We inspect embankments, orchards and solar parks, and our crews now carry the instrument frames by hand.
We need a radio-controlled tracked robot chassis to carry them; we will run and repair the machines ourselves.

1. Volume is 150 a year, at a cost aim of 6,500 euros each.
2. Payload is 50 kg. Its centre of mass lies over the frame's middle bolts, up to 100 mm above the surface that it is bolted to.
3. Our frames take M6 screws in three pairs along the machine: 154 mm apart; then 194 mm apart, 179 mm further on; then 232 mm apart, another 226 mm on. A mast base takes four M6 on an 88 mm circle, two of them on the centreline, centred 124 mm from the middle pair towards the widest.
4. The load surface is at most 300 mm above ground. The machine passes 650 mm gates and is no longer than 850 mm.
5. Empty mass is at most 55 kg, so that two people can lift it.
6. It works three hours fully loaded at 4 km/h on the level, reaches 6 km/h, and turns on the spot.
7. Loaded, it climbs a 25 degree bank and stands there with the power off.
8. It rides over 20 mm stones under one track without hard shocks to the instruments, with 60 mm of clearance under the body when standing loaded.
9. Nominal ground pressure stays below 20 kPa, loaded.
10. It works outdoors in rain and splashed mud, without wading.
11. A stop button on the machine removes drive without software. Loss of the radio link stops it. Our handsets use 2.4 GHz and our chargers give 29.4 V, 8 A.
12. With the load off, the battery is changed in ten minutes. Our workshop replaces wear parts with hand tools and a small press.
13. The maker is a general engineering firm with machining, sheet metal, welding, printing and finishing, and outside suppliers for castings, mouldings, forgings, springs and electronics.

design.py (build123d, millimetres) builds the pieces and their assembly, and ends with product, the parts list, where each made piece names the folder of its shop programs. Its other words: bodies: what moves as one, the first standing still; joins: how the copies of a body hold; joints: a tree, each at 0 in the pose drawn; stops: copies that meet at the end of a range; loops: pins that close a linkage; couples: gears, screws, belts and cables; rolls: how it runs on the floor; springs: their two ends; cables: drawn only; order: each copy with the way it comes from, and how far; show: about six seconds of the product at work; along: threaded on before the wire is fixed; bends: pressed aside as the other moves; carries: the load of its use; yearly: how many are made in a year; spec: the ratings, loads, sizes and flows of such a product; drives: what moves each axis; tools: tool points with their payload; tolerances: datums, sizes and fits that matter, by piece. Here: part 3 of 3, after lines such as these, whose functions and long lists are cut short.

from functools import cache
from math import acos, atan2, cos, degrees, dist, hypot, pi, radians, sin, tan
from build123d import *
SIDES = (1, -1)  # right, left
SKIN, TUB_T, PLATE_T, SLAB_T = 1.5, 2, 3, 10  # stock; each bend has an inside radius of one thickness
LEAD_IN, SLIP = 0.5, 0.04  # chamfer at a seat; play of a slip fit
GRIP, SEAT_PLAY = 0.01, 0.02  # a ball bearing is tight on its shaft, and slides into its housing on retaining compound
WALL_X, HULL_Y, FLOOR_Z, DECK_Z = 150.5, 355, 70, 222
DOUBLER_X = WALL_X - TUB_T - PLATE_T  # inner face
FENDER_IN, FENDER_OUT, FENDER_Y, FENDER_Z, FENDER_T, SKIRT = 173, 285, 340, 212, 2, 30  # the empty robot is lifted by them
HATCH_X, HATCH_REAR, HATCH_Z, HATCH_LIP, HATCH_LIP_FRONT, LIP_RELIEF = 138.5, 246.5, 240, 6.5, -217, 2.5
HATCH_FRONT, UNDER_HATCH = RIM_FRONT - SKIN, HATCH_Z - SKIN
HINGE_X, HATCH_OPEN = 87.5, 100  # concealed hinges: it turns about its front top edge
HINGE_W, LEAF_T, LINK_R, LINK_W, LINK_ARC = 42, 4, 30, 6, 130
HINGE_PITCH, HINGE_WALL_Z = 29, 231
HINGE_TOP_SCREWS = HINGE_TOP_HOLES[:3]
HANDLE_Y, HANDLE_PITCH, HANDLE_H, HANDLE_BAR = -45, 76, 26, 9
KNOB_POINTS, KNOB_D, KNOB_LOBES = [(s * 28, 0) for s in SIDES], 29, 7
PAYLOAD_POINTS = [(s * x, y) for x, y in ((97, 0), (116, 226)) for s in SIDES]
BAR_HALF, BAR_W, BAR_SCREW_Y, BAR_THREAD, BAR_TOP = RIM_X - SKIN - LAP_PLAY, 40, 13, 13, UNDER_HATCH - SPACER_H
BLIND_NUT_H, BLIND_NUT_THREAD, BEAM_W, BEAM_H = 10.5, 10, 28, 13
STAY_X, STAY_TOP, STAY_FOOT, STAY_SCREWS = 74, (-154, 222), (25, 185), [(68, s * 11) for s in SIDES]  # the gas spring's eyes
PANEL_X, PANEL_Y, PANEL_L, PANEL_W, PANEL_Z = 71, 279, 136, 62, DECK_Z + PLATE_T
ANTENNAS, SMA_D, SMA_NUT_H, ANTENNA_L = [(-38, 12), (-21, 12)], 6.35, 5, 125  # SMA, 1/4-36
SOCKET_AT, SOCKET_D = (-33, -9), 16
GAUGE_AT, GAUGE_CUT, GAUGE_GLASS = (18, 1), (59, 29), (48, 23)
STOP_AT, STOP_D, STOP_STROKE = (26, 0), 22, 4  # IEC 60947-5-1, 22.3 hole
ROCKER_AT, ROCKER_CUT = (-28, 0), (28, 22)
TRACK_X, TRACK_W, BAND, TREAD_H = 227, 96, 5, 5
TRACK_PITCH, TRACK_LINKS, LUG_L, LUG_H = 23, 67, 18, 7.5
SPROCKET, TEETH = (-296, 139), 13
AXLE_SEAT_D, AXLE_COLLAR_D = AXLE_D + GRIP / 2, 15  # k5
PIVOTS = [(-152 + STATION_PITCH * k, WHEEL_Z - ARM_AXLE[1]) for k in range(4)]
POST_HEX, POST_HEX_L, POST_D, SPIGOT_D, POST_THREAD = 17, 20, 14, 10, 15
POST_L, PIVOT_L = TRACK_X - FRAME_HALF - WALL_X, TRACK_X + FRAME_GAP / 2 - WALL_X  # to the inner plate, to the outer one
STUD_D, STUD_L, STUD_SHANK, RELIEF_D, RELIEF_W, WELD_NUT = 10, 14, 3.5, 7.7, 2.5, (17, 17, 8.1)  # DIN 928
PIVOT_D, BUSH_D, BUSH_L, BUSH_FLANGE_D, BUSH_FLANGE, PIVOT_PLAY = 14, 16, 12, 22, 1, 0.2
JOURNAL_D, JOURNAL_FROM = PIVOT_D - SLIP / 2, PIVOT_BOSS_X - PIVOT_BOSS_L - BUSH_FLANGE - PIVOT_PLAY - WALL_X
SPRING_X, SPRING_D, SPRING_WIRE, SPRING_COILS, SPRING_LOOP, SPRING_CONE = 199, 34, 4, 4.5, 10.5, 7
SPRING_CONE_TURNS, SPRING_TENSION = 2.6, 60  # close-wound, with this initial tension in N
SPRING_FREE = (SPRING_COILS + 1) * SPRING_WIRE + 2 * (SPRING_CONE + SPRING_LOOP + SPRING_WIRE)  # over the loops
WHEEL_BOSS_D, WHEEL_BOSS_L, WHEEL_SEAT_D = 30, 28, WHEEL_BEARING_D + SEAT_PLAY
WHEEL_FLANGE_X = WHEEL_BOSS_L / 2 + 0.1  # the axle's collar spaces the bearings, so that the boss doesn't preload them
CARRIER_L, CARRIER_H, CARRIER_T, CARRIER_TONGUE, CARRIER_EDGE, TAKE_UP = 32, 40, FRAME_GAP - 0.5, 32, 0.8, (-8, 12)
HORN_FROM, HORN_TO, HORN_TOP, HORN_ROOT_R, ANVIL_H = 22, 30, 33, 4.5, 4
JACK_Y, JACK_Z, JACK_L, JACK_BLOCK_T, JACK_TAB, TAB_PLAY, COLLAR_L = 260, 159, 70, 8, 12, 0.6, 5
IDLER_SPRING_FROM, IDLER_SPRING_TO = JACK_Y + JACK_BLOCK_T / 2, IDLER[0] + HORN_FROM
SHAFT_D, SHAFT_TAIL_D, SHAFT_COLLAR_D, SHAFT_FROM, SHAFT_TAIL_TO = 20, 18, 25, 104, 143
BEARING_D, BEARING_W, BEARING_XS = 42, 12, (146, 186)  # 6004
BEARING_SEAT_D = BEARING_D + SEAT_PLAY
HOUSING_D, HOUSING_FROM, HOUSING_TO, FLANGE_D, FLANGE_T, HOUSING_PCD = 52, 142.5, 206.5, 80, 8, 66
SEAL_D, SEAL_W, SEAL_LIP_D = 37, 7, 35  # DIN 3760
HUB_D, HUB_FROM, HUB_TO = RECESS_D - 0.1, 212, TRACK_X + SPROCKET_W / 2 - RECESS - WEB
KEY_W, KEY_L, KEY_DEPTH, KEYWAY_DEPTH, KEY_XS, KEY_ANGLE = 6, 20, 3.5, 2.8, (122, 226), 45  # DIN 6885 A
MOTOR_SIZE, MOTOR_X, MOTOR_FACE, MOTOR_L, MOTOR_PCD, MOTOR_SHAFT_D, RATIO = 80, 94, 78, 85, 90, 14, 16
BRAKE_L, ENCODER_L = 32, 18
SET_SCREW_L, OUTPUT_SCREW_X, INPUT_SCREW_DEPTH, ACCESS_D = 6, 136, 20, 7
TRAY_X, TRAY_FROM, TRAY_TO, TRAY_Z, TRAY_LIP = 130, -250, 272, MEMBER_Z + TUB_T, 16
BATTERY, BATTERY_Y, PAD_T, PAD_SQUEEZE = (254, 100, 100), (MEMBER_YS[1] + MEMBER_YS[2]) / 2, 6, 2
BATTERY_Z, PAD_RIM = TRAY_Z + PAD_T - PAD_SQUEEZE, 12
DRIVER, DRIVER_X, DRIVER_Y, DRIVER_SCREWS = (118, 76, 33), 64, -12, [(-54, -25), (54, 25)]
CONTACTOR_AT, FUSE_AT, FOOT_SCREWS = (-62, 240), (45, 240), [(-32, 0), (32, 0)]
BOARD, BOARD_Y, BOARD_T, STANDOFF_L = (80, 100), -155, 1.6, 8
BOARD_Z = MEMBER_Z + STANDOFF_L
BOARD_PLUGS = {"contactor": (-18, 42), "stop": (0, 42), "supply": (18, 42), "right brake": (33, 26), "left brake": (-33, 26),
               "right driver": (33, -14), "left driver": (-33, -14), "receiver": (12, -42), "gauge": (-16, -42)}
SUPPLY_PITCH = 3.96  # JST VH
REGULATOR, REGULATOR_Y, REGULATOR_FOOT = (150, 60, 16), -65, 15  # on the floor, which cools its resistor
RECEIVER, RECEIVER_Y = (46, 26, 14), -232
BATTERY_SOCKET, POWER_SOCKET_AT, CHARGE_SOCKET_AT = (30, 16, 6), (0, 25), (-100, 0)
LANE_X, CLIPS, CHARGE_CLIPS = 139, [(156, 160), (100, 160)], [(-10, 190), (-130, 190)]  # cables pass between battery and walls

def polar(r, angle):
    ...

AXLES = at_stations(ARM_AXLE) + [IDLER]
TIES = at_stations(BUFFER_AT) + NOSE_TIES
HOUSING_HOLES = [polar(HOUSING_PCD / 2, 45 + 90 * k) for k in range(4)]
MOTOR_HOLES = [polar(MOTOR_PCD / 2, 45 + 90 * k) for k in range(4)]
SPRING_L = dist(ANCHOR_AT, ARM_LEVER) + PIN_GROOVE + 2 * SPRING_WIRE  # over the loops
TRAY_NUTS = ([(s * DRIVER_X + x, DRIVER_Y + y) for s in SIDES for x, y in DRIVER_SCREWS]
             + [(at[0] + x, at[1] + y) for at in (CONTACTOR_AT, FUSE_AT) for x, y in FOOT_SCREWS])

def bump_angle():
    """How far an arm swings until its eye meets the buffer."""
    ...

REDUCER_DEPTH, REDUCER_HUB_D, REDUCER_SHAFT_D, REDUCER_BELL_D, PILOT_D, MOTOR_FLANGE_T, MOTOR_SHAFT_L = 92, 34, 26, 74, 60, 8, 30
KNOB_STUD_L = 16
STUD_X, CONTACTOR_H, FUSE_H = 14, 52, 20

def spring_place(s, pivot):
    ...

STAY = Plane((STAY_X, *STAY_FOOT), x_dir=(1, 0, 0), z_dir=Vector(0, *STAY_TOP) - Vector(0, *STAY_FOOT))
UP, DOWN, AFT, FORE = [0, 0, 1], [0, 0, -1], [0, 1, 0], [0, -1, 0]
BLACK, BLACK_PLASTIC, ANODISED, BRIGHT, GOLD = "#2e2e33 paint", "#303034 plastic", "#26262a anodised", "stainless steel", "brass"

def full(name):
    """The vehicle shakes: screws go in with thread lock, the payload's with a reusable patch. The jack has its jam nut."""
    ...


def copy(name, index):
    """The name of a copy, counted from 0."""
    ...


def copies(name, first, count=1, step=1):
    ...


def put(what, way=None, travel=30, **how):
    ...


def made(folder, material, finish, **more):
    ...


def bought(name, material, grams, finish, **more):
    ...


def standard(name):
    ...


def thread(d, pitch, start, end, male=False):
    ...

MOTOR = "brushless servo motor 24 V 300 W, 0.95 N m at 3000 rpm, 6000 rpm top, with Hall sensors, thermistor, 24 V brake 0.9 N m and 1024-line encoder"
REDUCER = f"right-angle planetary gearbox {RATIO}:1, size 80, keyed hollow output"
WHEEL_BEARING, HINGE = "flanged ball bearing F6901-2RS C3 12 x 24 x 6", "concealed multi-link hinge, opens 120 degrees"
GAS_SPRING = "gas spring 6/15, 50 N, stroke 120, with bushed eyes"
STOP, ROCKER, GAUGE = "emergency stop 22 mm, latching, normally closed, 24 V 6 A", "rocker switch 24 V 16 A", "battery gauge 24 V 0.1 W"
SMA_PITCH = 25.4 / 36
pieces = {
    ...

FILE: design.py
    "Seal sleeve": made("seal_sleeve", "stainless steel 303", BRIGHT),
    "Sprocket hub": made("sprocket_hub", "steel C45", "zinc steel"),
    "Sprocket": made("sprocket", "acetal (POM)", BLACK_PLASTIC),
    "Tray": made("tray", "aluminium 5052-H32", "aluminium"),
    "Battery pad": made("battery_pad", "foam", "black foam"),
    "Battery clamp": made("battery_clamp", "aluminium 5052-H32", "aluminium"),
    "Control board": {"folder": "control_board", "material": "FR4", "finish": "green"},

    "Track": bought(f"endless rubber track {TRACK_W} x {TRACK_PITCH} x {TRACK_LINKS}, aramid cords", "rubber NR", 1280, "#34343a rubber"),
    "Motor stator": bought(MOTOR, "aluminium", 1350, "black paint"),
    "Motor rotor": bought(MOTOR, "steel", 450, "steel"),
    "Motor brake": bought(MOTOR, "steel", 450, "zinc steel"),
    "Motor encoder": bought(MOTOR, "ABS", 50, "black plastic"),
    "Reducer case": bought(REDUCER, "aluminium", 1700, "aluminium", threads=[
        *[thread(6, 1, (x, y, DOUBLER_X), (x, y, DOUBLER_X - 15)) for x, y in HOUSING_HOLES],
        *[thread(5, 0.8, (MOTOR_FACE, y, MOTOR_X + z), (MOTOR_FACE - 12, y, MOTOR_X + z)) for y, z in MOTOR_HOLES]]),

    "Reducer output": bought(REDUCER, "steel", 390, "steel", threads=[
        thread(5, 0.8, (*polar(REDUCER_HUB_D / 2, KEY_ANGLE), OUTPUT_SCREW_X), (*polar(SHAFT_TAIL_D / 2, KEY_ANGLE), OUTPUT_SCREW_X))]),
    "Reducer input": bought(REDUCER, "steel", 190, "steel", threads=[
        thread(5, 0.8, (REDUCER_SHAFT_D / 2, 0, -INPUT_SCREW_DEPTH), (MOTOR_SHAFT_D / 2, 0, -INPUT_SCREW_DEPTH))]),
    "Drive bearing outer ring": {"bought": "BEARING 6004"},
    "Drive bearing inner ring": {"bought": "BEARING 6004"},
    "Wheel bearing outer ring": bought(WHEEL_BEARING, "bearing steel", 8, "steel"),
    "Wheel bearing inner ring": bought(WHEEL_BEARING, "bearing steel", 4, "steel"),
    "Pivot bush": bought("flanged plain bush 14 x 16 x 12, bronze-backed PTFE", "phosphor bronze", 6, "bronze"),
    "Arm spring": bought(f"extension spring, wire {SPRING_WIRE}, outer {SPRING_D}, free length {SPRING_FREE:g} over the loops, 13.8 N/mm, "
                         f"initial tension {SPRING_TENSION} N, {SPRING_COILS} full turns between coned ends of {SPRING_CONE_TURNS} turns with closed loops",
                         "spring steel", 80, "zinc steel"),
    "Bump buffer": bought("rubber buffer sleeve 8.7 x 22 x 12", "rubber NR", 4.5, "black rubber"),
    "Jack spacer": bought("spacer sleeve 6.4 x 12 x 5", "stainless steel", 3.2, BRIGHT),
    "Post nut": bought("square weld nut DIN 928 M10", "steel", 13, BLACK, threads=[thread(STUD_D, 1.5, (0, 0, 0), (0, 0, WELD_NUT[2]))]),
    "Blind nut": bought("blind self-clinching nut M6", "steel", 6, "blackened steel", threads=[thread(6, 1, (0, 0, -SKIN), (0, 0, BLIND_NUT_THREAD - SKIN))]),
    "Access plug": bought("sealing plug 7", "rubber NBR", 0.4, "black rubber"),
    "Gas spring tube": bought(GAS_SPRING, "steel", 105, "black paint"),
    "Gas spring rod": bought(GAS_SPRING, "steel", 45, "chrome"),
    "Stay pin": bought("shoulder screw ISO 7379 8 x 16, M6", "steel", 14, "blackened steel", threads=[thread(6, 1, (0, 0, 0), (0, 0, -11), True)]),
    "Hatch spacer": bought("self-clinching spacer 7.4 x 12 x 4, plain bore", "stainless steel", 2.5, BRIGHT),
    "Compression limiter": bought("split compression limiter M5, 7 x 11", "stainless steel", 1.3, BRIGHT),
    "Circlip": bought("circlip DIN 472 42 x 1.75", "spring steel", 5.4, "blackened steel", flexible=True),
    "Shaft seal": bought("radial shaft seal DIN 3760 25 x 37 x 7", "rubber NBR", 6, "black rubber"),
    "Shaft end washer": bought("hardened washer DIN 6340 8.4 x 23 x 4", "steel C45", 11, "zinc steel"),
    "Shaft key": bought("parallel key DIN 6885 A 6 x 6 x 20", "steel C45", 5.3, "steel"),
    "Hinge base": bought(HINGE, "zinc", 56, "blackened steel", threads=[
        thread(4, 0.7, *((s * HINGE_PITCH / 2, 2 * SKIN + y, HINGE_WALL_Z - HATCH_Z) for y in (0, LEAF_T))) for s in SIDES]),
    "Hinge leaf": bought(HINGE, "zinc", 38, "blackened steel", threads=[
        thread(4, 0.7, (x, y - HATCH_FRONT, -SKIN), (x, y - HATCH_FRONT, -SKIN - LEAF_T)) for x, y in HINGE_TOP_SCREWS]),
    "Handle": bought("bow handle, 76 mm centres", "aluminium", 25, "aluminium", threads=[
        thread(4, 0.7, (s * HANDLE_PITCH / 2, 0, 0), (s * HANDLE_PITCH / 2, 0, 9)) for s in SIDES]),
    "Latch knob": bought("lobed knob with M6 x 16 steel stud", "PA6-GF30", 11, "black plastic", threads=[thread(6, 1, (0, 0, 0), (0, 0, -KNOB_STUD_L), True)]),
    "Blanking cap": bought("snap-in blanking cap 28", "PA6", 2, "#3c3c42 plastic"),
    "Antenna": bought("whip antenna 2.4 GHz, SMA", "TPE", 14, "black plastic", threads=[thread(SMA_D, SMA_PITCH, (0, 0, 0), (0, 0, 6))]),
    "Antenna socket": bought("SMA bulkhead socket", "brass", 4, GOLD, threads=[thread(SMA_D, SMA_PITCH, (0, 0, SMA_NUT_H + 5), (0, 0, -PLATE_T), True)]),
    "Antenna nut": bought("SMA nut 1/4-36", "brass", 1, GOLD, threads=[thread(SMA_D, SMA_PITCH, (0, 0, 0), (0, 0, SMA_NUT_H))]),
    "Battery gauge": bought(GAUGE, "ABS", 18, "black plastic"),
    "Gauge display": bought(GAUGE, "glass", 2, "#1f4a3c plastic"),
    "Charging socket": bought("charging socket 30 V 8 A with cap", "PA6", 10, "black plastic", threads=[thread(SOCKET_D, 1, (0, 0, 0), (0, 0, -14), True)]),
    "Socket nut": bought("panel nut M16 x 1", "brass", 3, "chrome", threads=[thread(SOCKET_D, 1, (0, 0, 0), (0, 0, 3))]),
    "Main switch": bought(ROCKER, "PA6", 12, "black plastic"),
    "Switch rocker": bought(ROCKER, "PC", 3, "#d8302c plastic"),
    "Emergency stop switch": bought(STOP, "PA6", 35, "chrome", threads=[thread(STOP_D, 1, (0, 0, 0), (0, 0, -18), True)]),
    "Emergency stop button": bought(STOP, "PC", 20, "#ee3a3c plastic"),
    "Stop nut": bought("panel nut M22 x 1", "PA6", 2, "black plastic", threads=[thread(STOP_D, 1, (0, 0, 0), (0, 0, 5))]),
    "Battery": bought("lithium-ion battery 25.2 V 25 Ah with BMS protection and thermistor", "ABS", 4300, "#2a5db0 plastic"),
    "Motor driver": bought("brushless motor driver 24 V, 30 A rated, 60 A peak, with safe torque off", "aluminium", 330, ANODISED),
    "Shunt regulator": bought("shunt regulator with 1 ohm braking resistor, clamps at 30 V, 900 W for 10 s", "aluminium", 300, "aluminium"),
    "Contactor": bought("contactor 100 A, coil 24 V 4 W", "PA6-GF30", 190, "black plastic"),
    "Fuse block": bought("fuse block 32 V with 50 A and 5 A fuses and negative stud", "PA6-GF30", 90, "black plastic"),
    "Radio receiver": bought("radio receiver 2.4 GHz 5 V 0.3 W with failsafe, two antenna sockets", "ABS", 15, "black plastic"),
    "Cable clip": bought("self-adhesive wire saddle 40 x 15", "PA6", 2, "white plastic"),

    "Wall nut": {"bought": "CLINCH M6"}, "Payload nut": {"bought": "CLINCH M6"},
    "Panel nut": {"bought": "CLINCH M4"}, "Tray nut": {"bought": "CLINCH M4"}, "Member nut": {"bought": "CLINCH M4"},
    "Frame tie": {"bought": "STANDOFF M6x16"}, "Regulator stud": {"bought": "STUD M4x12"}, "Regulator nut": standard("ISO10511 M4"),
    "Board standoff": {"bought": "STANDOFF M3x8"}, "Board screw": standard("ISO4762 M3x6"),
    "Hinge screw": standard("ISO4762 M4x6"), "Bar screw": standard("ISO4762 M4x12"), "Clamp screw": standard("ISO4762 M4x10"),
    **{name: standard("ISO4762 M4x8") for name in ("Handle screw", "Panel screw", "Tray screw", "Equipment screw", "Anvil screw")},
    "Bracket screw": standard("ISO4762 M4x10"), "Motor screw": standard("ISO4762 M5x16"), "Sprocket screw": standard("ISO4762 M5x20"),
    "Hull screw": standard("ISO4762 M6x10"), "Fender screw": standard("ISO4762 M6x10"), "Payload screw": standard("ISO4762 M6x16"),
    "Hub screw": standard("ISO4762 M6x12"), "Shaft end screw": standard("ISO4762 M8x16"),
    "Lever screw": standard("ISO4762 M6x20"), "Anchor screw": standard("ISO4762 M6x12"), "Housing screw": standard("ISO4762 M6x25"),
    "Frame screw": standard("ISO4762 M6x16"), "Jack screw": standard("ISO4017 M6x70"), "Jack jam nut": standard("ISO4035 M6"),
    "Set screw": standard("ISO4026 M5x6"), "Stay nut": standard("ISO7040 M6"), "Knob washer": {"bought": "NYLON M6", "finish": "black plastic"},
}

bodies, joins, joints, stops, couples, springs, drives = {"hull": []}, [], [], [], [], [], []
frame_steps, drive_steps, track_steps = [], [], []


def hinge(name, on, at, axis, **more):
    joints.append({"name": name, "type": "hinge", "on": on, "moves": name, "at": list(at), "axis": list(axis), **more})


for n, (s, side) in enumerate(zip(SIDES, ("right", "left"))):
    x, out, inward = s * TRACK_X, [s, 0, 0], [-s, 0, 0]
    track, rotor, tensioner, jack = f"{side} track", f"{side} rotor", f"{side} tensioner", f"{side} jack"
    outer_plate, inner_plate, ties = copy("Frame plate", n), copy("Inner plate", n), copies("Frame tie", len(TIES) * n, len(TIES))
    shaft, hub, housing, sprocket = (copy(name, n) for name in ("Drive shaft", "Sprocket hub", "Bearing housing", "Sprocket"))
    limiters, plugs = copies("Compression limiter", 4 * n, 4), copies("Access plug", 4 * n, 4)
    inner_rings, outer_rings, keys = (copies(name, 2 * n, 2) for name in ("Drive bearing inner ring", "Drive bearing outer ring", "Shaft key"))

    bodies[track] = [shaft, hub, sprocket, *inner_rings, *keys, copy("Seal sleeve", n), copy("Shaft end washer", n), copy("Shaft end screw", n),
                     copy("Reducer output", n), copy("Set screw", 2 * n), *copies("Sprocket screw", 4 * n, 4), *limiters]
    bodies[rotor] = [copy("Motor rotor", n), copy("Reducer input", n), copy("Set screw", 2 * n + 1)]
    hinge(track, "hull", (x, *SPROCKET), (-1, 0, 0))
    hinge(rotor, "hull", (s * MOTOR_X, SPROCKET[0] + MOTOR_FACE, SPROCKET[1]), (0, s, 0))
    couples.append({"follows": rotor, "drive": track, "ratio": RATIO, "between": [copy("Reducer input", n), copy("Reducer output", n)], "unit": True})
    drives.append({"joint": track, "by": [copy("Motor stator", n), copy("Motor rotor", n)], "rated": 14, "peak": 26, "speed": 6000 * 6 / RATIO, "brake": True})
    joins += [[ring_, shaft, "press"] for ring_ in inner_rings + keys] + [[ring_, housing, "glue"] for ring_ in outer_rings]
    joins += [[copy("Shaft seal", n), housing, "press"]] + [[plug_, copy("Reducer case", n), "press"] for plug_ in plugs]
    joins += [[copy("Circlip", n), housing, "snap"]] + [[limiter, sprocket, "press"] for limiter in limiters]
    drive_steps += [
        {"group": f"{side} gearmotor", "steps": [
            put([copy(f"Reducer {name}", n) for name in ("case", "output", "input")]),
            put([copy(f"Motor {name}", n) for name in ("stator", "rotor", "brake", "encoder")], AFT, 40),
            put(copies("Motor screw", 4 * n, 4), AFT, 20), put([copy("Set screw", 2 * n + 1)], UP, 40),
            put(plugs[2:3], UP, 10), put(plugs[1::2], DOWN, 10)]},
        {"put": [f"@{side} gearmotor"], "path": [[-s * 12, 0, 0], [0, 0, 140]]},
        {"group": f"{side} shaft", "steps": [
            put([shaft]), put([inner_rings[0], outer_rings[0]], inward, 60), put([inner_rings[1], outer_rings[1]], out, 60)]},
        {"group": f"{side} bearing unit", "steps": [
            put([housing]), put([f"@{side} shaft"], inward, 100), put([copy("Circlip", n)], inward, 50),
            put([copy("Shaft seal", n)], out, 45), put([copy("Seal sleeve", n)], out, 45),
            put(keys, [0, s * cos(radians(KEY_ANGLE)), sin(radians(KEY_ANGLE))], 10)]},
        put([f"@{side} bearing unit"], out, 170), put(copies("Housing screw", 4 * n, 4), out, 30), put([copy("Set screw", 2 * n)], UP, 40),
        put(plugs[:1], UP, 10), put([hub], out, 40), put([copy("Shaft end washer", n)], out, 10), put([copy("Shaft end screw", n)], out, 15)]

    # Four sprung stations and the idler
    for k, (y, z) in enumerate(AXLES):
        i, j, idler = 5 * n + k, 4 * n + k, k == 4
        carrier, wheel = (tensioner, f"{side} idler") if idler else (f"{side} arm {k + 1}", f"{side} wheel {k + 1}")
        holder, axle = copy("Idler carrier", n) if idler else copy("Swing arm", j), copy("Axle", i)
        discs = copies("Idler wheel", 2 * n, 2) if idler else copies("Road wheel", 2 * j, 2)
        races, cones = copies("Wheel bearing outer ring", 2 * i, 2), copies("Wheel bearing inner ring", 2 * i, 2)
        washers, hub_screws = copies("Hub washer", 2 * i, 2), copies("Hub screw", 2 * i, 2)
        outer_disc, inner_disc = ([put([discs[m]], way, 25), put([washers[m]], way, 10), put([hub_screws[m]], way, 15)] for m, way in enumerate((out, inward)))
        # each bearing is pressed by its inner ring up to the axle's collar, and its outer ring slides
        bearings = [{"group": f"{wheel} axle", "steps": [put([axle]), put([races[0], cones[0]], out, 25)]},
                    put([f"@{wheel} axle"], out, 50), put([races[1], cones[1]], inward, 25)]
        bodies[wheel] = [axle, *discs, *cones, *washers, *hub_screws]
        if idler:
            seat, anvil, spring = holder, copy("Anvil screw", n), copy("Idler spring", n)
            bodies[carrier] = [holder, anvil, *races]
            bodies[jack] = [copy("Jack screw", n), copy("Jack jam nut", n)]
            joints += [{"name": jack, "type": "screw", "on": "hull", "moves": jack, "at": [x, JACK_Y, JACK_Z], "axis": FORE, "pitch": 1,
                        "range": [0, -360 * TAKE_UP[0]], "holds_by": [copy("Jack jam nut", n), copy("Jack spacer", n)]},
                       {"name": tensioner, "type": "slide", "on": "hull", "moves": tensioner, "at": [x, y, z], "axis": AFT, "range": list(TAKE_UP),
                        "after": {jack: -360 * TAKE_UP[0]}}]
            stops += [{"joint": tensioner, "at": mm, "between": [holder, outer_plate]} for mm in TAKE_UP]
            springs.append({"copy": spring, "from": ["hull", [x, IDLER_SPRING_FROM, JACK_Z]], "to": [tensioner, [x, IDLER_SPRING_TO, JACK_Z]]})
            steps = [put([holder]), put([anvil], FORE, 12), *bearings]
        else:
            pivot, pin, bushes = PIVOTS[k], copy("Spring pin", j), copies("Pivot bush", 2 * j, 2)
            sleeve, seat = copy("Pivot boss", j), copy("Wheel boss", j)
            bodies[carrier] = [holder, sleeve, seat, pin, copy("Lever screw", j), *races, *bushes]
            joins += [[boss_, holder, "weld"] for boss_ in (sleeve, seat)] + [[bush, sleeve, "press"] for bush in bushes]  # TIG, then reamed
            hinge(carrier, "hull", (x, *pivot), (-1, 0, 0), range=[0, bump_angle()])
            stops += [{"joint": carrier, "at": 0, "between": [pin, inner_plate]},
                      {"joint": carrier, "at": bump_angle(), "between": [holder, copy("Bump buffer", j)]}]
            line = spring_place(s, pivot)
            springs.append({"copy": copy("Arm spring", j), "from": ["hull", list(line.origin)], "to": [carrier, list(line.origin + line.z_dir * SPRING_L)]})
            steps = [put([holder]), put([sleeve, seat], inward, 25), put(bushes[:1], out, 15), put(bushes[1:], inward, 15), *bearings,
                     put([copy("Lever screw", j)], out, 25), put([pin], inward, 15), *outer_disc, *inner_disc]
        joins += [[race, seat, "glue"] for race in races] + [[part, axle, "press"] for part in cones + discs]
        hinge(wheel, carrier, (x, y, z), (-1, 0, 0))
        couples.append({"follows": wheel, "drive": track, "between": [discs[0], sprocket], "belt": copy("Track", n)})
        frame_steps.append({"group": carrier, "steps": steps})

    # With the hull on its side, posts and pivot shafts are screwed in on thread lock, and the frame is stacked on them from outboard
    frame_steps += [
        {"group": f"{side} rail", "steps": [
            put([inner_plate]), put(ties, inward, 20), put(copies("Anchor screw", 4 * n, 4), out, 15), put(copies("Anchor pin", 4 * n, 4), inward, 15),
            put([f"@{tensioner}"], out, 45), *inner_disc]},
        put(copies("Frame post", 4 * n, 4) + copies("Pivot shaft", 4 * n, 4), out, 20), put([f"@{side} rail"], out, 60),
        put(copies("Frame sleeve", 4 * n, 4) + copies("Bump buffer", 4 * n, 4), out, 15), *[put([f"@{side} arm {k + 1}"], out, 60) for k in range(4)],
        put([spring], path=[[0, -ANVIL_H - 1, 0], [s * 25, 0, 0]]), put([copy("Jack block", n)], out, 25),
        put([outer_plate], out, 30), put(copies("Frame screw", 14 * n, 14), out, 20),
        {"group": jack, "steps": [put([copy("Jack screw", n)]), *[put([copy(f"Jack {name}", n)], AFT, JACK_L) for name in ("jam nut", "spacer")]]},
        put([f"@{jack}"], FORE, JACK_L), *outer_disc,
        put(copies("Arm spring", 4 * n, 4), path=[[-s * 10, 0, 0], [0, 0, 40]])]  # stretched 5 mm, its loops go over the pins' ends
    track_steps += [
        put([sprocket], out, 80), put(limiters, out, 40), put(copies("Sprocket screw", 4 * n, 4), out, 45),
        put([copy("Track", n)], in_place="wound"),  # endless: worked on from the side with the jack backed off
        put([copy("Fender", n)], path=[[s * 8.5, 0, 9], [0, 0, 100]]), put(copies("Fender screw", 4 * n, 4), out, 12)]
    joins += [[nut, "Tub-1", "press"] for nut in copies("Wall nut", 12 * n, 12)] + [[tie_, inner_plate, "press"] for tie_ in ties]
    joins += [[nut, copy("Wall doubler", n), "weld"] for nut in copies("Post nut", 8 * n, 8)]  # projection welds

bodies["hatch"] = ["Hatch-1", "Hatch gasket-1", "Handle-1", *copies("Hinge leaf", 0, 2), *copies("Hinge screw", 0, 6), *copies("Handle screw", 0, 2),
                   *copies("Hatch spacer", 0, 6), *copies("Blanking cap", 0, 2), "Mast rail-1", *copies("Blind nut", 0, 10), "Stay lug-1", "Stay pin-1", "Stay nut-1"]
bodies["stay rod"], bodies["stay tube"] = ["Gas spring rod-1"], ["Gas spring tube-1"]
bodies["stop button"] = ["Emergency stop button-1"]

# Four payload screws and two knobs clamp the hatch's spacers to the bar and the seats.
# With all six out the hatch is lifted by hand. The gas spring lies on dead centre when it is shut, carries it from 40 degrees on,
# and ends its swing past upright.
HOLD_DOWNS = {**{f"payload screw {k + 1}": [copy("Payload screw", k)] for k in range(4)},
              **{f"knob {k + 1}": [copy("Latch knob", k), copy("Knob washer", k)] for k in range(2)}}
UNDONE = dict.fromkeys(HOLD_DOWNS, 11 * 360)
bodies.update(HOLD_DOWNS)
hinge("hatch", "hull", (HINGE_X, HATCH_FRONT, HATCH_Z), (1, 0, 0), range=[0, HATCH_OPEN], after=UNDONE, holds_by=["Gas spring tube-1", "Gas spring rod-1"])
hinge("stay rod", "hull", (STAY_X, *STAY_FOOT), (1, 0, 0))
joints.append({"name": "stay tube", "type": "slide", "on": "stay rod", "moves": "stay tube", "at": list(STAY.origin), "axis": list(STAY.z_dir)})
loops = [{"between": ["stay tube", "hatch"], "at": [STAY_X, *STAY_TOP], "axis": [1, 0, 0]}]
stops.append({"joint": "hatch", "at": HATCH_OPEN, "between": ["Gas spring tube-1", "Gas spring rod-1"]})
joints += [{"name": name, "type": "screw", "on": "hull", "moves": name, "at": [x, y, HATCH_Z], "axis": UP, "pitch": 1, "range": [0, UNDONE[name]],
            "comes_out": True} for name, (x, y) in zip(HOLD_DOWNS, PAYLOAD_POINTS + KNOB_POINTS)]
joints.append({"name": "stop button", "type": "slide", "on": "hull", "moves": "stop button", "at": [PANEL_X + STOP_AT[0], PANEL_Y, PANEL_Z],
               "axis": DOWN, "range": [0, STOP_STROKE], "holds_by": ["Emergency stop switch-1", "Emergency stop button-1"]})  # a twist frees it
stops += [{"joint": "hatch", "at": 0, "between": [spacer, seat]}
          for spacer, seat in zip(copies("Hatch spacer", 0, 4), ["Latch bar-1"] * 2 + copies("Payload seat", 0, 2))]

joins += [[part, "Tub-1", "weld"] for part in copies("Cross member", 0, 3) + copies("Wall doubler", 0, 2)]  # MIG stitches
joins += [[member, doubler, "weld"] for member in copies("Cross member", 0, 3) for doubler in copies("Wall doubler", 0, 2)]
joins += [[seat, rim, "weld"] for seat in copies("Payload seat", 0, 2) for rim in ("Rim end-1", "Deck-1")]
joins += [["Rim end-1", "Deck-1", "weld"], ["Payload beam-1", "Deck-1", "weld"]] + [[seat, "Rim end-1", "weld"] for seat in copies("Payload seat", 2, 2)]
joins += [["Mast rail-1", "Hatch-1", "weld"], ["Stay lug-1", "Hatch-1", "weld"]]  # spot welds
# Gasket, pad, receiver and clips stick by adhesive tape. The panels, the bearing housings and the seam between deck and cover are
# bedded in non-setting sealant, which has no join here; the hull keeps out splashes only, and drains at its floor's corners
joins += [["Hatch gasket-1", "Hatch-1", "glue"], ["Battery pad-1", "Tray-1", "glue"], ["Radio receiver-1", "Tray-1", "glue"],
          ["Battery gauge-1", "Radio panel-1", "snap"], ["Main switch-1", "Switch panel-1", "snap"]]
joins += [[nut, sheet, "press"] for nuts, sheet in (
    (copies("Panel nut", 0, 4), "End cover-1"), (copies("Panel nut", 4, 4), "Deck-1"), (copies("Regulator stud", 0, 2), "Tub-1"),
    (copies("Hatch spacer", 0, 6) + copies("Blind nut", 0, 10), "Hatch-1"),
    *((copies("Payload nut", k), copy("Payload seat", k)) for k in range(2)), *((copies("Member nut", 4 * k, 4), copy("Cross member", k)) for k in range(3)),
    (copies("Tray nut", 0, len(TRAY_NUTS)) + copies("Board standoff", 0, 4), "Tray-1")) for nut in nuts]
joins += [[cap, "Hatch-1", "snap"] for cap in copies("Blanking cap", 0, 2)] + [[clip, "Tub-1", "glue"] for clip in copies("Cable clip", 0, 6)]

RIGHT, LEFT = [1, 0, 0], [-1, 0, 0]
order = [
    *[{"group": f"member {k + 1}", "steps": [put([copy("Cross member", k)]), put(copies("Member nut", 4 * k, 4), DOWN, 20)]} for k in range(3)],
    *[{"group": f"doubler {n + 1}", "steps": [put([copy("Wall doubler", n)]), put(copies("Post nut", 8 * n, 8), way, 10)]} for n, way in enumerate((LEFT, RIGHT))],
    put(["Tub-1"]), put(["@doubler 1"], UP, 150), put(["@doubler 2"], UP, 150), *[put([f"@member {k + 1}"], UP, 150) for k in range(3)],
    put(copies("Wall nut", 0, 12), LEFT, 10), put(copies("Wall nut", 12, 12), RIGHT, 10), put(copies("Regulator stud", 0, 2), DOWN, 15),
    *frame_steps,
    put(copies("Cable clip", 0, 2), LEFT, 10), put(copies("Cable clip", 2, 4), RIGHT, 10),
    put(["Shunt regulator-1"], UP, 150), put(copies("Regulator nut", 0, 2), UP, 15),
    {"group": "tray", "steps": [
        put(["Tray-1"]), put(copies("Tray nut", 0, len(TRAY_NUTS)) + copies("Board standoff", 0, 4), DOWN, 10),
        put(["Battery pad-1", "Contactor-1", "Fuse block-1", "Radio receiver-1", "Control board-1", *copies("Motor driver", 0, 2)], UP),
        put(copies("Equipment screw", 0, 8) + copies("Board screw", 0, 4), UP, 15)]},
    put(["@tray"], UP, 140), put(copies("Tray screw", 0, 6), UP, 15),
    *drive_steps,
    *[{"group": f"seat {k + 1}", "steps": [put([copy("Payload seat", k)]), put([copy("Payload nut", k)], DOWN, 20)]} for k in range(2)],
    {"group": "deck", "steps": [
        put(["Deck-1"]), put(copies("Panel nut", 4, 4), DOWN, 5), put(["Rim end-1"], DOWN), put(["@seat 1"], UP), put(["@seat 2"], UP),
        put(copies("Payload seat", 2, 2) + ["Payload beam-1"], UP),
        put(["Switch panel-1"], UP, 10), put(copies("Panel screw", 4, 4), UP, 10), put(["Main switch-1", "Switch rocker-1"], UP, 30),
        put(["Emergency stop switch-1", "Emergency stop button-1"], UP, 50), put(["Stop nut-1"], DOWN, 45)]},
    {"group": "end cover", "steps": [
        put(["End cover-1"]), put(copies("Panel nut", 0, 4), DOWN, 5), put(["Radio panel-1"], UP, 10), put(copies("Panel screw", 0, 4), UP, 10),
        put(["Battery gauge-1", "Gauge display-1"], UP, 20), put(["Charging socket-1"], UP, 25), put(["Socket nut-1"], DOWN, 25),
        put(copies("Antenna socket", 0, 2), DOWN, 18), put(copies("Antenna nut", 0, 2), UP, 10),
        put(["Hinge base-1", "Hinge leaf-1"], AFT), put(["Hinge base-2", "Hinge leaf-2"], AFT), put(copies("Hinge screw", 6, 4), FORE, 7)]},
    put(["@deck"], UP, 130), put(["@end cover"], UP, 130),
    put(copies("Hull screw", 0, 8), RIGHT, 12), put(copies("Hull screw", 8, 8), LEFT, 12),
    *track_steps,
    put(["Battery-1"], UP, 150), put(copies("Battery clamp", 0, 4), UP, 150), put(copies("Clamp screw", 0, 4), UP, 15),
    {"group": "bar", "steps": [put(["Latch bar-1"]), put(["Stay bracket-1"], DOWN, 10), put(copies("Bracket screw", 0, 2), DOWN, 15)]},
    {"group": "hatch", "steps": [
        put(["Hatch-1"]), put(["Mast rail-1", "Stay lug-1"], DOWN, 10), put(copies("Hatch spacer", 0, 6) + copies("Blind nut", 0, 10) + ["Hatch gasket-1"], DOWN, 20),
        put(["Handle-1", *copies("Blanking cap", 0, 2)], UP, 10), put(copies("Handle screw", 0, 2), DOWN, 10),
        put(["@bar"], DOWN, 20), put(copies("Knob washer", 0, 2), UP, 10), put(copies("Latch knob", 0, 2), UP, 20),
        put(["Gas spring tube-1", "Gas spring rod-1"], DOWN, 40),  # it goes on extended, with the hatch open
        put(copies("Stay pin", 0, 2), LEFT, 30), put(copies("Stay nut", 0, 2), RIGHT, 12)]},
    put(["@hatch"], UP, 120), put(copies("Payload screw", 0, 4), UP, 20), put(copies("Hinge screw", 0, 6), UP, 12),
    put(copies("Bar screw", 0, 2), RIGHT, 15), put(copies("Bar screw", 2, 2), LEFT, 15), put(copies("Antenna", 0, 2), UP, 10),
]


def cable(d, colour, *corners):
    """From terminal to terminal in straight runs, with bends of 3.3 diameters."""
    way = FilletPolyline(*corners, radius=3.3 * d)
    count = round(way.length / 8)
    through = [["hull", list(way @ (k / count))] for k in range(count + 1)]
    through[0].append(list(way % 0))
    through[-1].append(list(way % 1))
    return {"d": d, "finish": f"{colour} plastic", "through": through}


def leave(terminal, z):
    """Straight up or down from a terminal to a level."""
    return terminal, (*terminal[:2], z)


def enter(terminal, z):
    return leave(terminal, z)[::-1]


def plug(name, x=0):
    return BOARD_PLUGS[name][0] + x, BOARD_Y + BOARD_PLUGS[name][1], BOARD_Z + BOARD_T


def lane(s, z, start, end):
    """Along a wall, through its clips."""
    return (s * LANE_X, start, z), (s * LANE_X, end, z)


def on_battery(at, x, way):
    return at[0] + x, BATTERY_Y + at[1] + way * BATTERY_SOCKET[1] / 2, BATTERY_Z + BATTERY[2] + BATTERY_SOCKET[2] / 2


def on_fuses(s, u, x=0, y=0, z=10):
    return FUSE_AT[0] + s * STUD_X + x, FUSE_AT[1] + u * 10 + y, TRAY_Z + FUSE_H + z


def on_contactor(s, x=0, z=10):
    return CONTACTOR_AT[0] + s * STUD_X + x, CONTACTOR_AT[1], TRAY_Z + CONTACTOR_H + z


def on_driver(s, x, row):
    """row: -1 for motor and signals, 1 for the supply."""
    return s * (DRIVER_X + x), DRIVER_Y + row * (DRIVER[1] / 2 - 6), TRAY_Z + 17


def on_motor(s, x, along_motor, z):
    return s * (MOTOR_X + x), SPROCKET[0] + MOTOR_FACE + along_motor, SPROCKET[1] + z


def on_panel(way, at, depth, x=0):
    return way * PANEL_X + at[0] + x, way * PANEL_Y + at[1], PANEL_Z - depth


def on_receiver(x, y):
    return x, RECEIVER_Y + y, TRAY_Z + RECEIVER[2]

# Electrics. Power runs along the left wall, control along the right.
# Drive rail, 25.2 V, 30 A rated, 65 A for seconds: battery, 50 A fuse, contactor, 4 mm2 to each driver, back to the negative stud.
#   The board charges it through 94 ohms before the contactor closes, and reads it (J3): it won't start if the contacts have welded.
#   The shunt regulator on the left driver's supply burns the braking current that a full or cold pack refuses, 30 A at 30 V.
# Control rail, 25.2 V, 1.3 A: 5 A fuse, main switch, board J1; it feeds the gauge (J9).
# Stop rail, 25.2 V, 1.1 A: from the control rail through the stop's closed contact (J2) to the contactor's coil (J3) and the
#   spring-applied brakes (J4, J5), each with its own low-side MOSFET. It also feeds the drivers' safe-torque-off inputs (J6, J7):
#   the stop blocks both drivers, drops the contactor and sets both brakes, without software.
# Logic rail, 5 V, 0.15 A: converter on the board, for the mixer and the receiver (J8), which has a coaxial lead to each antenna.
# Each driver takes speed, direction and enable from the board (J6, J7), feeds its motor by 3 x 4 mm2 (26 A rated, 48 A peak)
#   and reads its Hall sensors, thermistor and encoder.
# Charging, 29.4 V, 8 A: panel socket to the battery's fused inlet.
# No lead fits a socket with another pin-out: J1 is a JST VH, J9 a PH; the XH have 2 pins for a brake, 3 for the contactor,
#   4 for the stop, 5 for the receiver and 6 for a driver.
cables = [
    cable(5.5, "red", on_battery(POWER_SOCKET_AT, 7, 1), (7, 200, 201), *enter(on_fuses(1, -1), 178)),
    cable(5.5, "black", on_battery(POWER_SOCKET_AT, -7, 1), (-7, 205, 201), *enter(on_fuses(-1, 1), 190)),
    cable(5.5, "red", *leave(on_fuses(-1, -1), 178), *enter(on_contactor(1), 178)),
    cable(4.5, "red", *leave(on_contactor(-1), 174), *lane(-1, 172, 205, 45), *enter(on_driver(-1, 32, 1), 172)),
    cable(4.5, "black", on_fuses(-1, 1, -4, z=7), (0, 250, 121), (-30, 274, 140), (-110, 274, 165), *lane(-1, 165, 230, 55), *enter(on_driver(-1, 20, 1), 163)),
    cable(4.5, "red", on_contactor(-1, -4, 5), (-105, 240, 151), *lane(-1, 155, 200, 66), *enter(on_driver(1, -20, 1), 155)),
    cable(4.5, "black", on_fuses(-1, 1, -4, z=2.5), (0, 250, 116.5), (-30, 274, 128), (-110, 274, 148), *lane(-1, 148, 230, 66), *enter(on_driver(1, -32, 1), 146)),
    cable(2.5, "red", *leave(on_fuses(1, 1), 150), *enter(on_panel(1, ROCKER_AT, 22, -7), 175)),
    cable(2.5, "red", *leave(on_panel(1, ROCKER_AT, 22, 7), 180), *lane(1, 172, 205, 60), (20, -60, 172), *enter(plug("supply", SUPPLY_PITCH / 2), 172)),
    cable(2.5, "black", on_fuses(-1, 1, y=4, z=7), (31, 275, 121), (110, 250, 165), *lane(1, 165, 215, 60), (16, -60, 165), *enter(plug("supply", -SUPPLY_PITCH / 2), 165)),
    cable(4, "yellow", *leave(on_panel(1, STOP_AT, 42), 155), *lane(1, 155, 225, 60), (0, -60, 155), *enter(plug("stop"), 155)),
    cable(3.5, "grey", (CONTACTOR_AT[0], CONTACTOR_AT[1] - 26, TRAY_Z + 30), (CONTACTOR_AT[0], 195, TRAY_Z + 30), *lane(1, 148, 195, 60), (-18, -60, 148),
          *enter(plug("contactor"), 148)),
    cable(2, "red", on_contactor(-1, z=7), (CONTACTOR_AT[0] - STUD_X, 186, TRAY_Z + CONTACTOR_H + 7), *lane(1, 143.5, 186, 60), (-21, -60, 143.5),
          *enter(plug("contactor", -3), 143.5)),  # precharge, with a 1 A fuse at the stud
    cable(5, "black", (REGULATOR_FOOT - REGULATOR[0] / 2, REGULATOR_Y, 81), (-LANE_X, REGULATOR_Y, 81), (-LANE_X, REGULATOR_Y, 138), *enter(on_driver(-1, 5, 1), 138)),
    cable(2.5, "grey", *leave(on_receiver(12, 6), 125), *enter(plug("receiver"), 125)),
    cable(3, "grey", *leave(plug("gauge"), 165), *enter(on_panel(-1, GAUGE_AT, 13), 190)),
    cable(2, "brown", *leave(on_receiver(-8, -6), 194), *enter(on_panel(-1, ANTENNAS[1], 14), 194)),
    cable(2, "brown", *leave(on_receiver(-16, -6), 189), *enter(on_panel(-1, ANTENNAS[0], 14), 189)),
    cable(4, "black", *leave(on_panel(-1, SOCKET_AT, 20), 184), *lane(-1, 186, -215, 20), (-100, 70, 201),
          on_battery(CHARGE_SOCKET_AT, 0, -1)),
]
for s, side in zip(SIDES, ("right", "left")):
    phases, halls = (on_motor(s, x, MOTOR_L - 9, 46) for x in (6, -10))
    encoder, brake = on_motor(s, -7, MOTOR_L + BRAKE_L + ENCODER_L / 2, 25), on_motor(s, -7, MOTOR_L + BRAKE_L / 2, 38)
    cables += [cable(9, "black", *leave(on_driver(s, 36, -1), phases[2]), phases),
               cable(4, "grey", *leave(on_driver(s, 20, -1), halls[2]), halls),
               cable(4, "grey", encoder, (s * DRIVER_X, *encoder[1:]), *enter(on_driver(s, 0, -1), encoder[2])),
               cable(3.5, "grey", brake, (s * 58, *brake[1:]), *enter(plug(f"{side} brake"), 165)),
               cable(3.5, "grey", *leave(on_driver(s, -22, -1), 130), (s * 44, -140, 130), *enter(plug(f"{side} driver"), 130))]


def drive(right, left):
    """The tracks' travel in mm, as a move."""
    per_mm = 360 / (TEETH * TRACK_PITCH)
    return {"roll": (right + left) / 2, "right track": right * per_mm, "left track": left * per_mm}


def bump(*angles):
    return {f"{side} arm {k + 1}": angle for side in ("right", "left") for k, angle in enumerate(angles)}


product = {
    "name": "Tracked robot chassis, skid-steered outdoor",
    "yearly": 150,
    "pieces": {full(name): piece for name, piece in pieces.items()}, "bodies": bodies, "joins": joins, "joints": joints, "stops": stops, "couples": couples,
    # the idler moves out only as far as the end arms let the track go
    "bends": [[copy("Track", k // 2), copy("Idler wheel", k)] for k in range(4)],
    "springs": springs, "loops": loops, "drives": drives, "cables": cables, "order": order,
    "rolls": {"along": AFT, "wheels": []},  # the sprockets drive it by its tracks, and no wheel touches the floor
    # The load is bolted on through the hatch's spacers and front nuts, its centre over the latch bar and 100 above the hatch at most.
    # So laden, it tips at 31 degrees with the idlers downhill, and at 34 with the sprockets downhill.
    "tools": [{"on": "Latch bar-1", "at": [0, 0, BAR_TOP], "payload_kg": 50}],
    "carries": [{"on": ["Latch bar-1", "Payload beam-1", *copies("Payload seat", 0, 2)], "newtons": 490}],
    "tolerances": {
        "Bearing housing": {"general": "ISO 2768-mK", "datums": [[FLANGE_D / 2 - 4, 0, WALL_X], [HOUSING_D / 2, 0, WALL_X - 3]],
                            "features": [{"at": [0, 0, BEARING_XS[1]], "d": BEARING_SEAT_D, "size": "JS7", "position": 0.03, "ra": 0.8},
                                         {"at": [HOUSING_D / 2, 0, WALL_X - 3], "size": "h8"}, {"at": [0, 0, HOUSING_TO - SEAL_W / 2], "d": SEAL_D, "size": "H8"}]},
        "Drive shaft": {"general": "ISO 2768-mK", "features": [
            *[{"at": [-(SHAFT_D + GRIP) / 2, 0, x + BEARING_W / 2], "size": "js6", "ra": 0.4} for x in BEARING_XS],  # k6 of the bearings' bores
            *[{"at": [(SLIP - d) / 2, 0, x], "size": "js8"} for d, x in zip((SHAFT_TAIL_D, SHAFT_D), KEY_XS)]]},
        "Sprocket hub": {"general": "ISO 2768-mK", "features": [{"at": [-SHAFT_D / 2, 0, 5], "size": "H8"}, {"at": [-HUB_D / 2, 0, 5], "size": "h8"}]},
        "Seal sleeve": {"general": "ISO 2768-mK", "features": [{"at": [0, 0, 5], "d": SHAFT_D, "size": "H8"}, {"at": [SHAFT_COLLAR_D / 2, 0, 5], "size": "h9"}]},
        "Axle": {"general": "ISO 2768-mK", "features": [{"at": [AXLE_SEAT_D / 2, 0, s * WHEEL_FLANGE_X], "size": "js5", "ra": 0.4} for s in SIDES]},
        "Pivot shaft": {"general": "ISO 2768-mK", "features": [{"at": [JOURNAL_D / 2, 0, JOURNAL_FROM + BUSH_L], "size": "js8", "ra": 0.8},
                                                               {"at": [STUD_D / 2, 0, -STUD_SHANK / 2], "size": "h9"}]},
        "Frame post": {"general": "ISO 2768-mK", "features": [{"at": [(SPIGOT_D - SLIP) / 2, 0, POST_L + PLATE_T], "size": "js9"},
                                                              {"at": [STUD_D / 2, 0, -STUD_SHANK / 2], "size": "h9"}]},
        "Pivot boss": {"general": "ISO 2768-mK", "features": [{"at": [0, 0, BUSH_L], "d": BUSH_D, "size": "H7"}]},
        **{name: {"general": "ISO 2768-mK", "features": [{"at": [0, 0, 5], "d": WHEEL_SEAT_D, "size": "JS7"}]} for name in ("Wheel boss", "Idler carrier")}},
    "show": [{"move": drive(450, 450), "seconds": 1.3},
             {"move": drive(750, 150), "seconds": 0.9},
             {"move": {**drive(600, 0), **bump(0, 0, 15, 15)}, "seconds": 0.5, "steady": True},
             {"move": {**drive(450, -150), **bump(15, 15, 0, 0)}, "seconds": 0.5, "steady": True},
             {"move": {**drive(300, -300), **bump(0, 0, 0, 0)}, "seconds": 0.5, "steady": True},
             {"move": UNDONE, "seconds": 0.6}, {"move": {"hatch": HATCH_OPEN}, "seconds": 1.5}],
    "spec": {"size": [2 * FENDER_OUT, 2 * (FENDER_Y + SKIRT), None], "grams": 45000,
             "volts": 24, "watts": 190, "run_hours": 3, "use": "vehicle, outdoor"},  # the mean draw, laden at 4 km/h
}
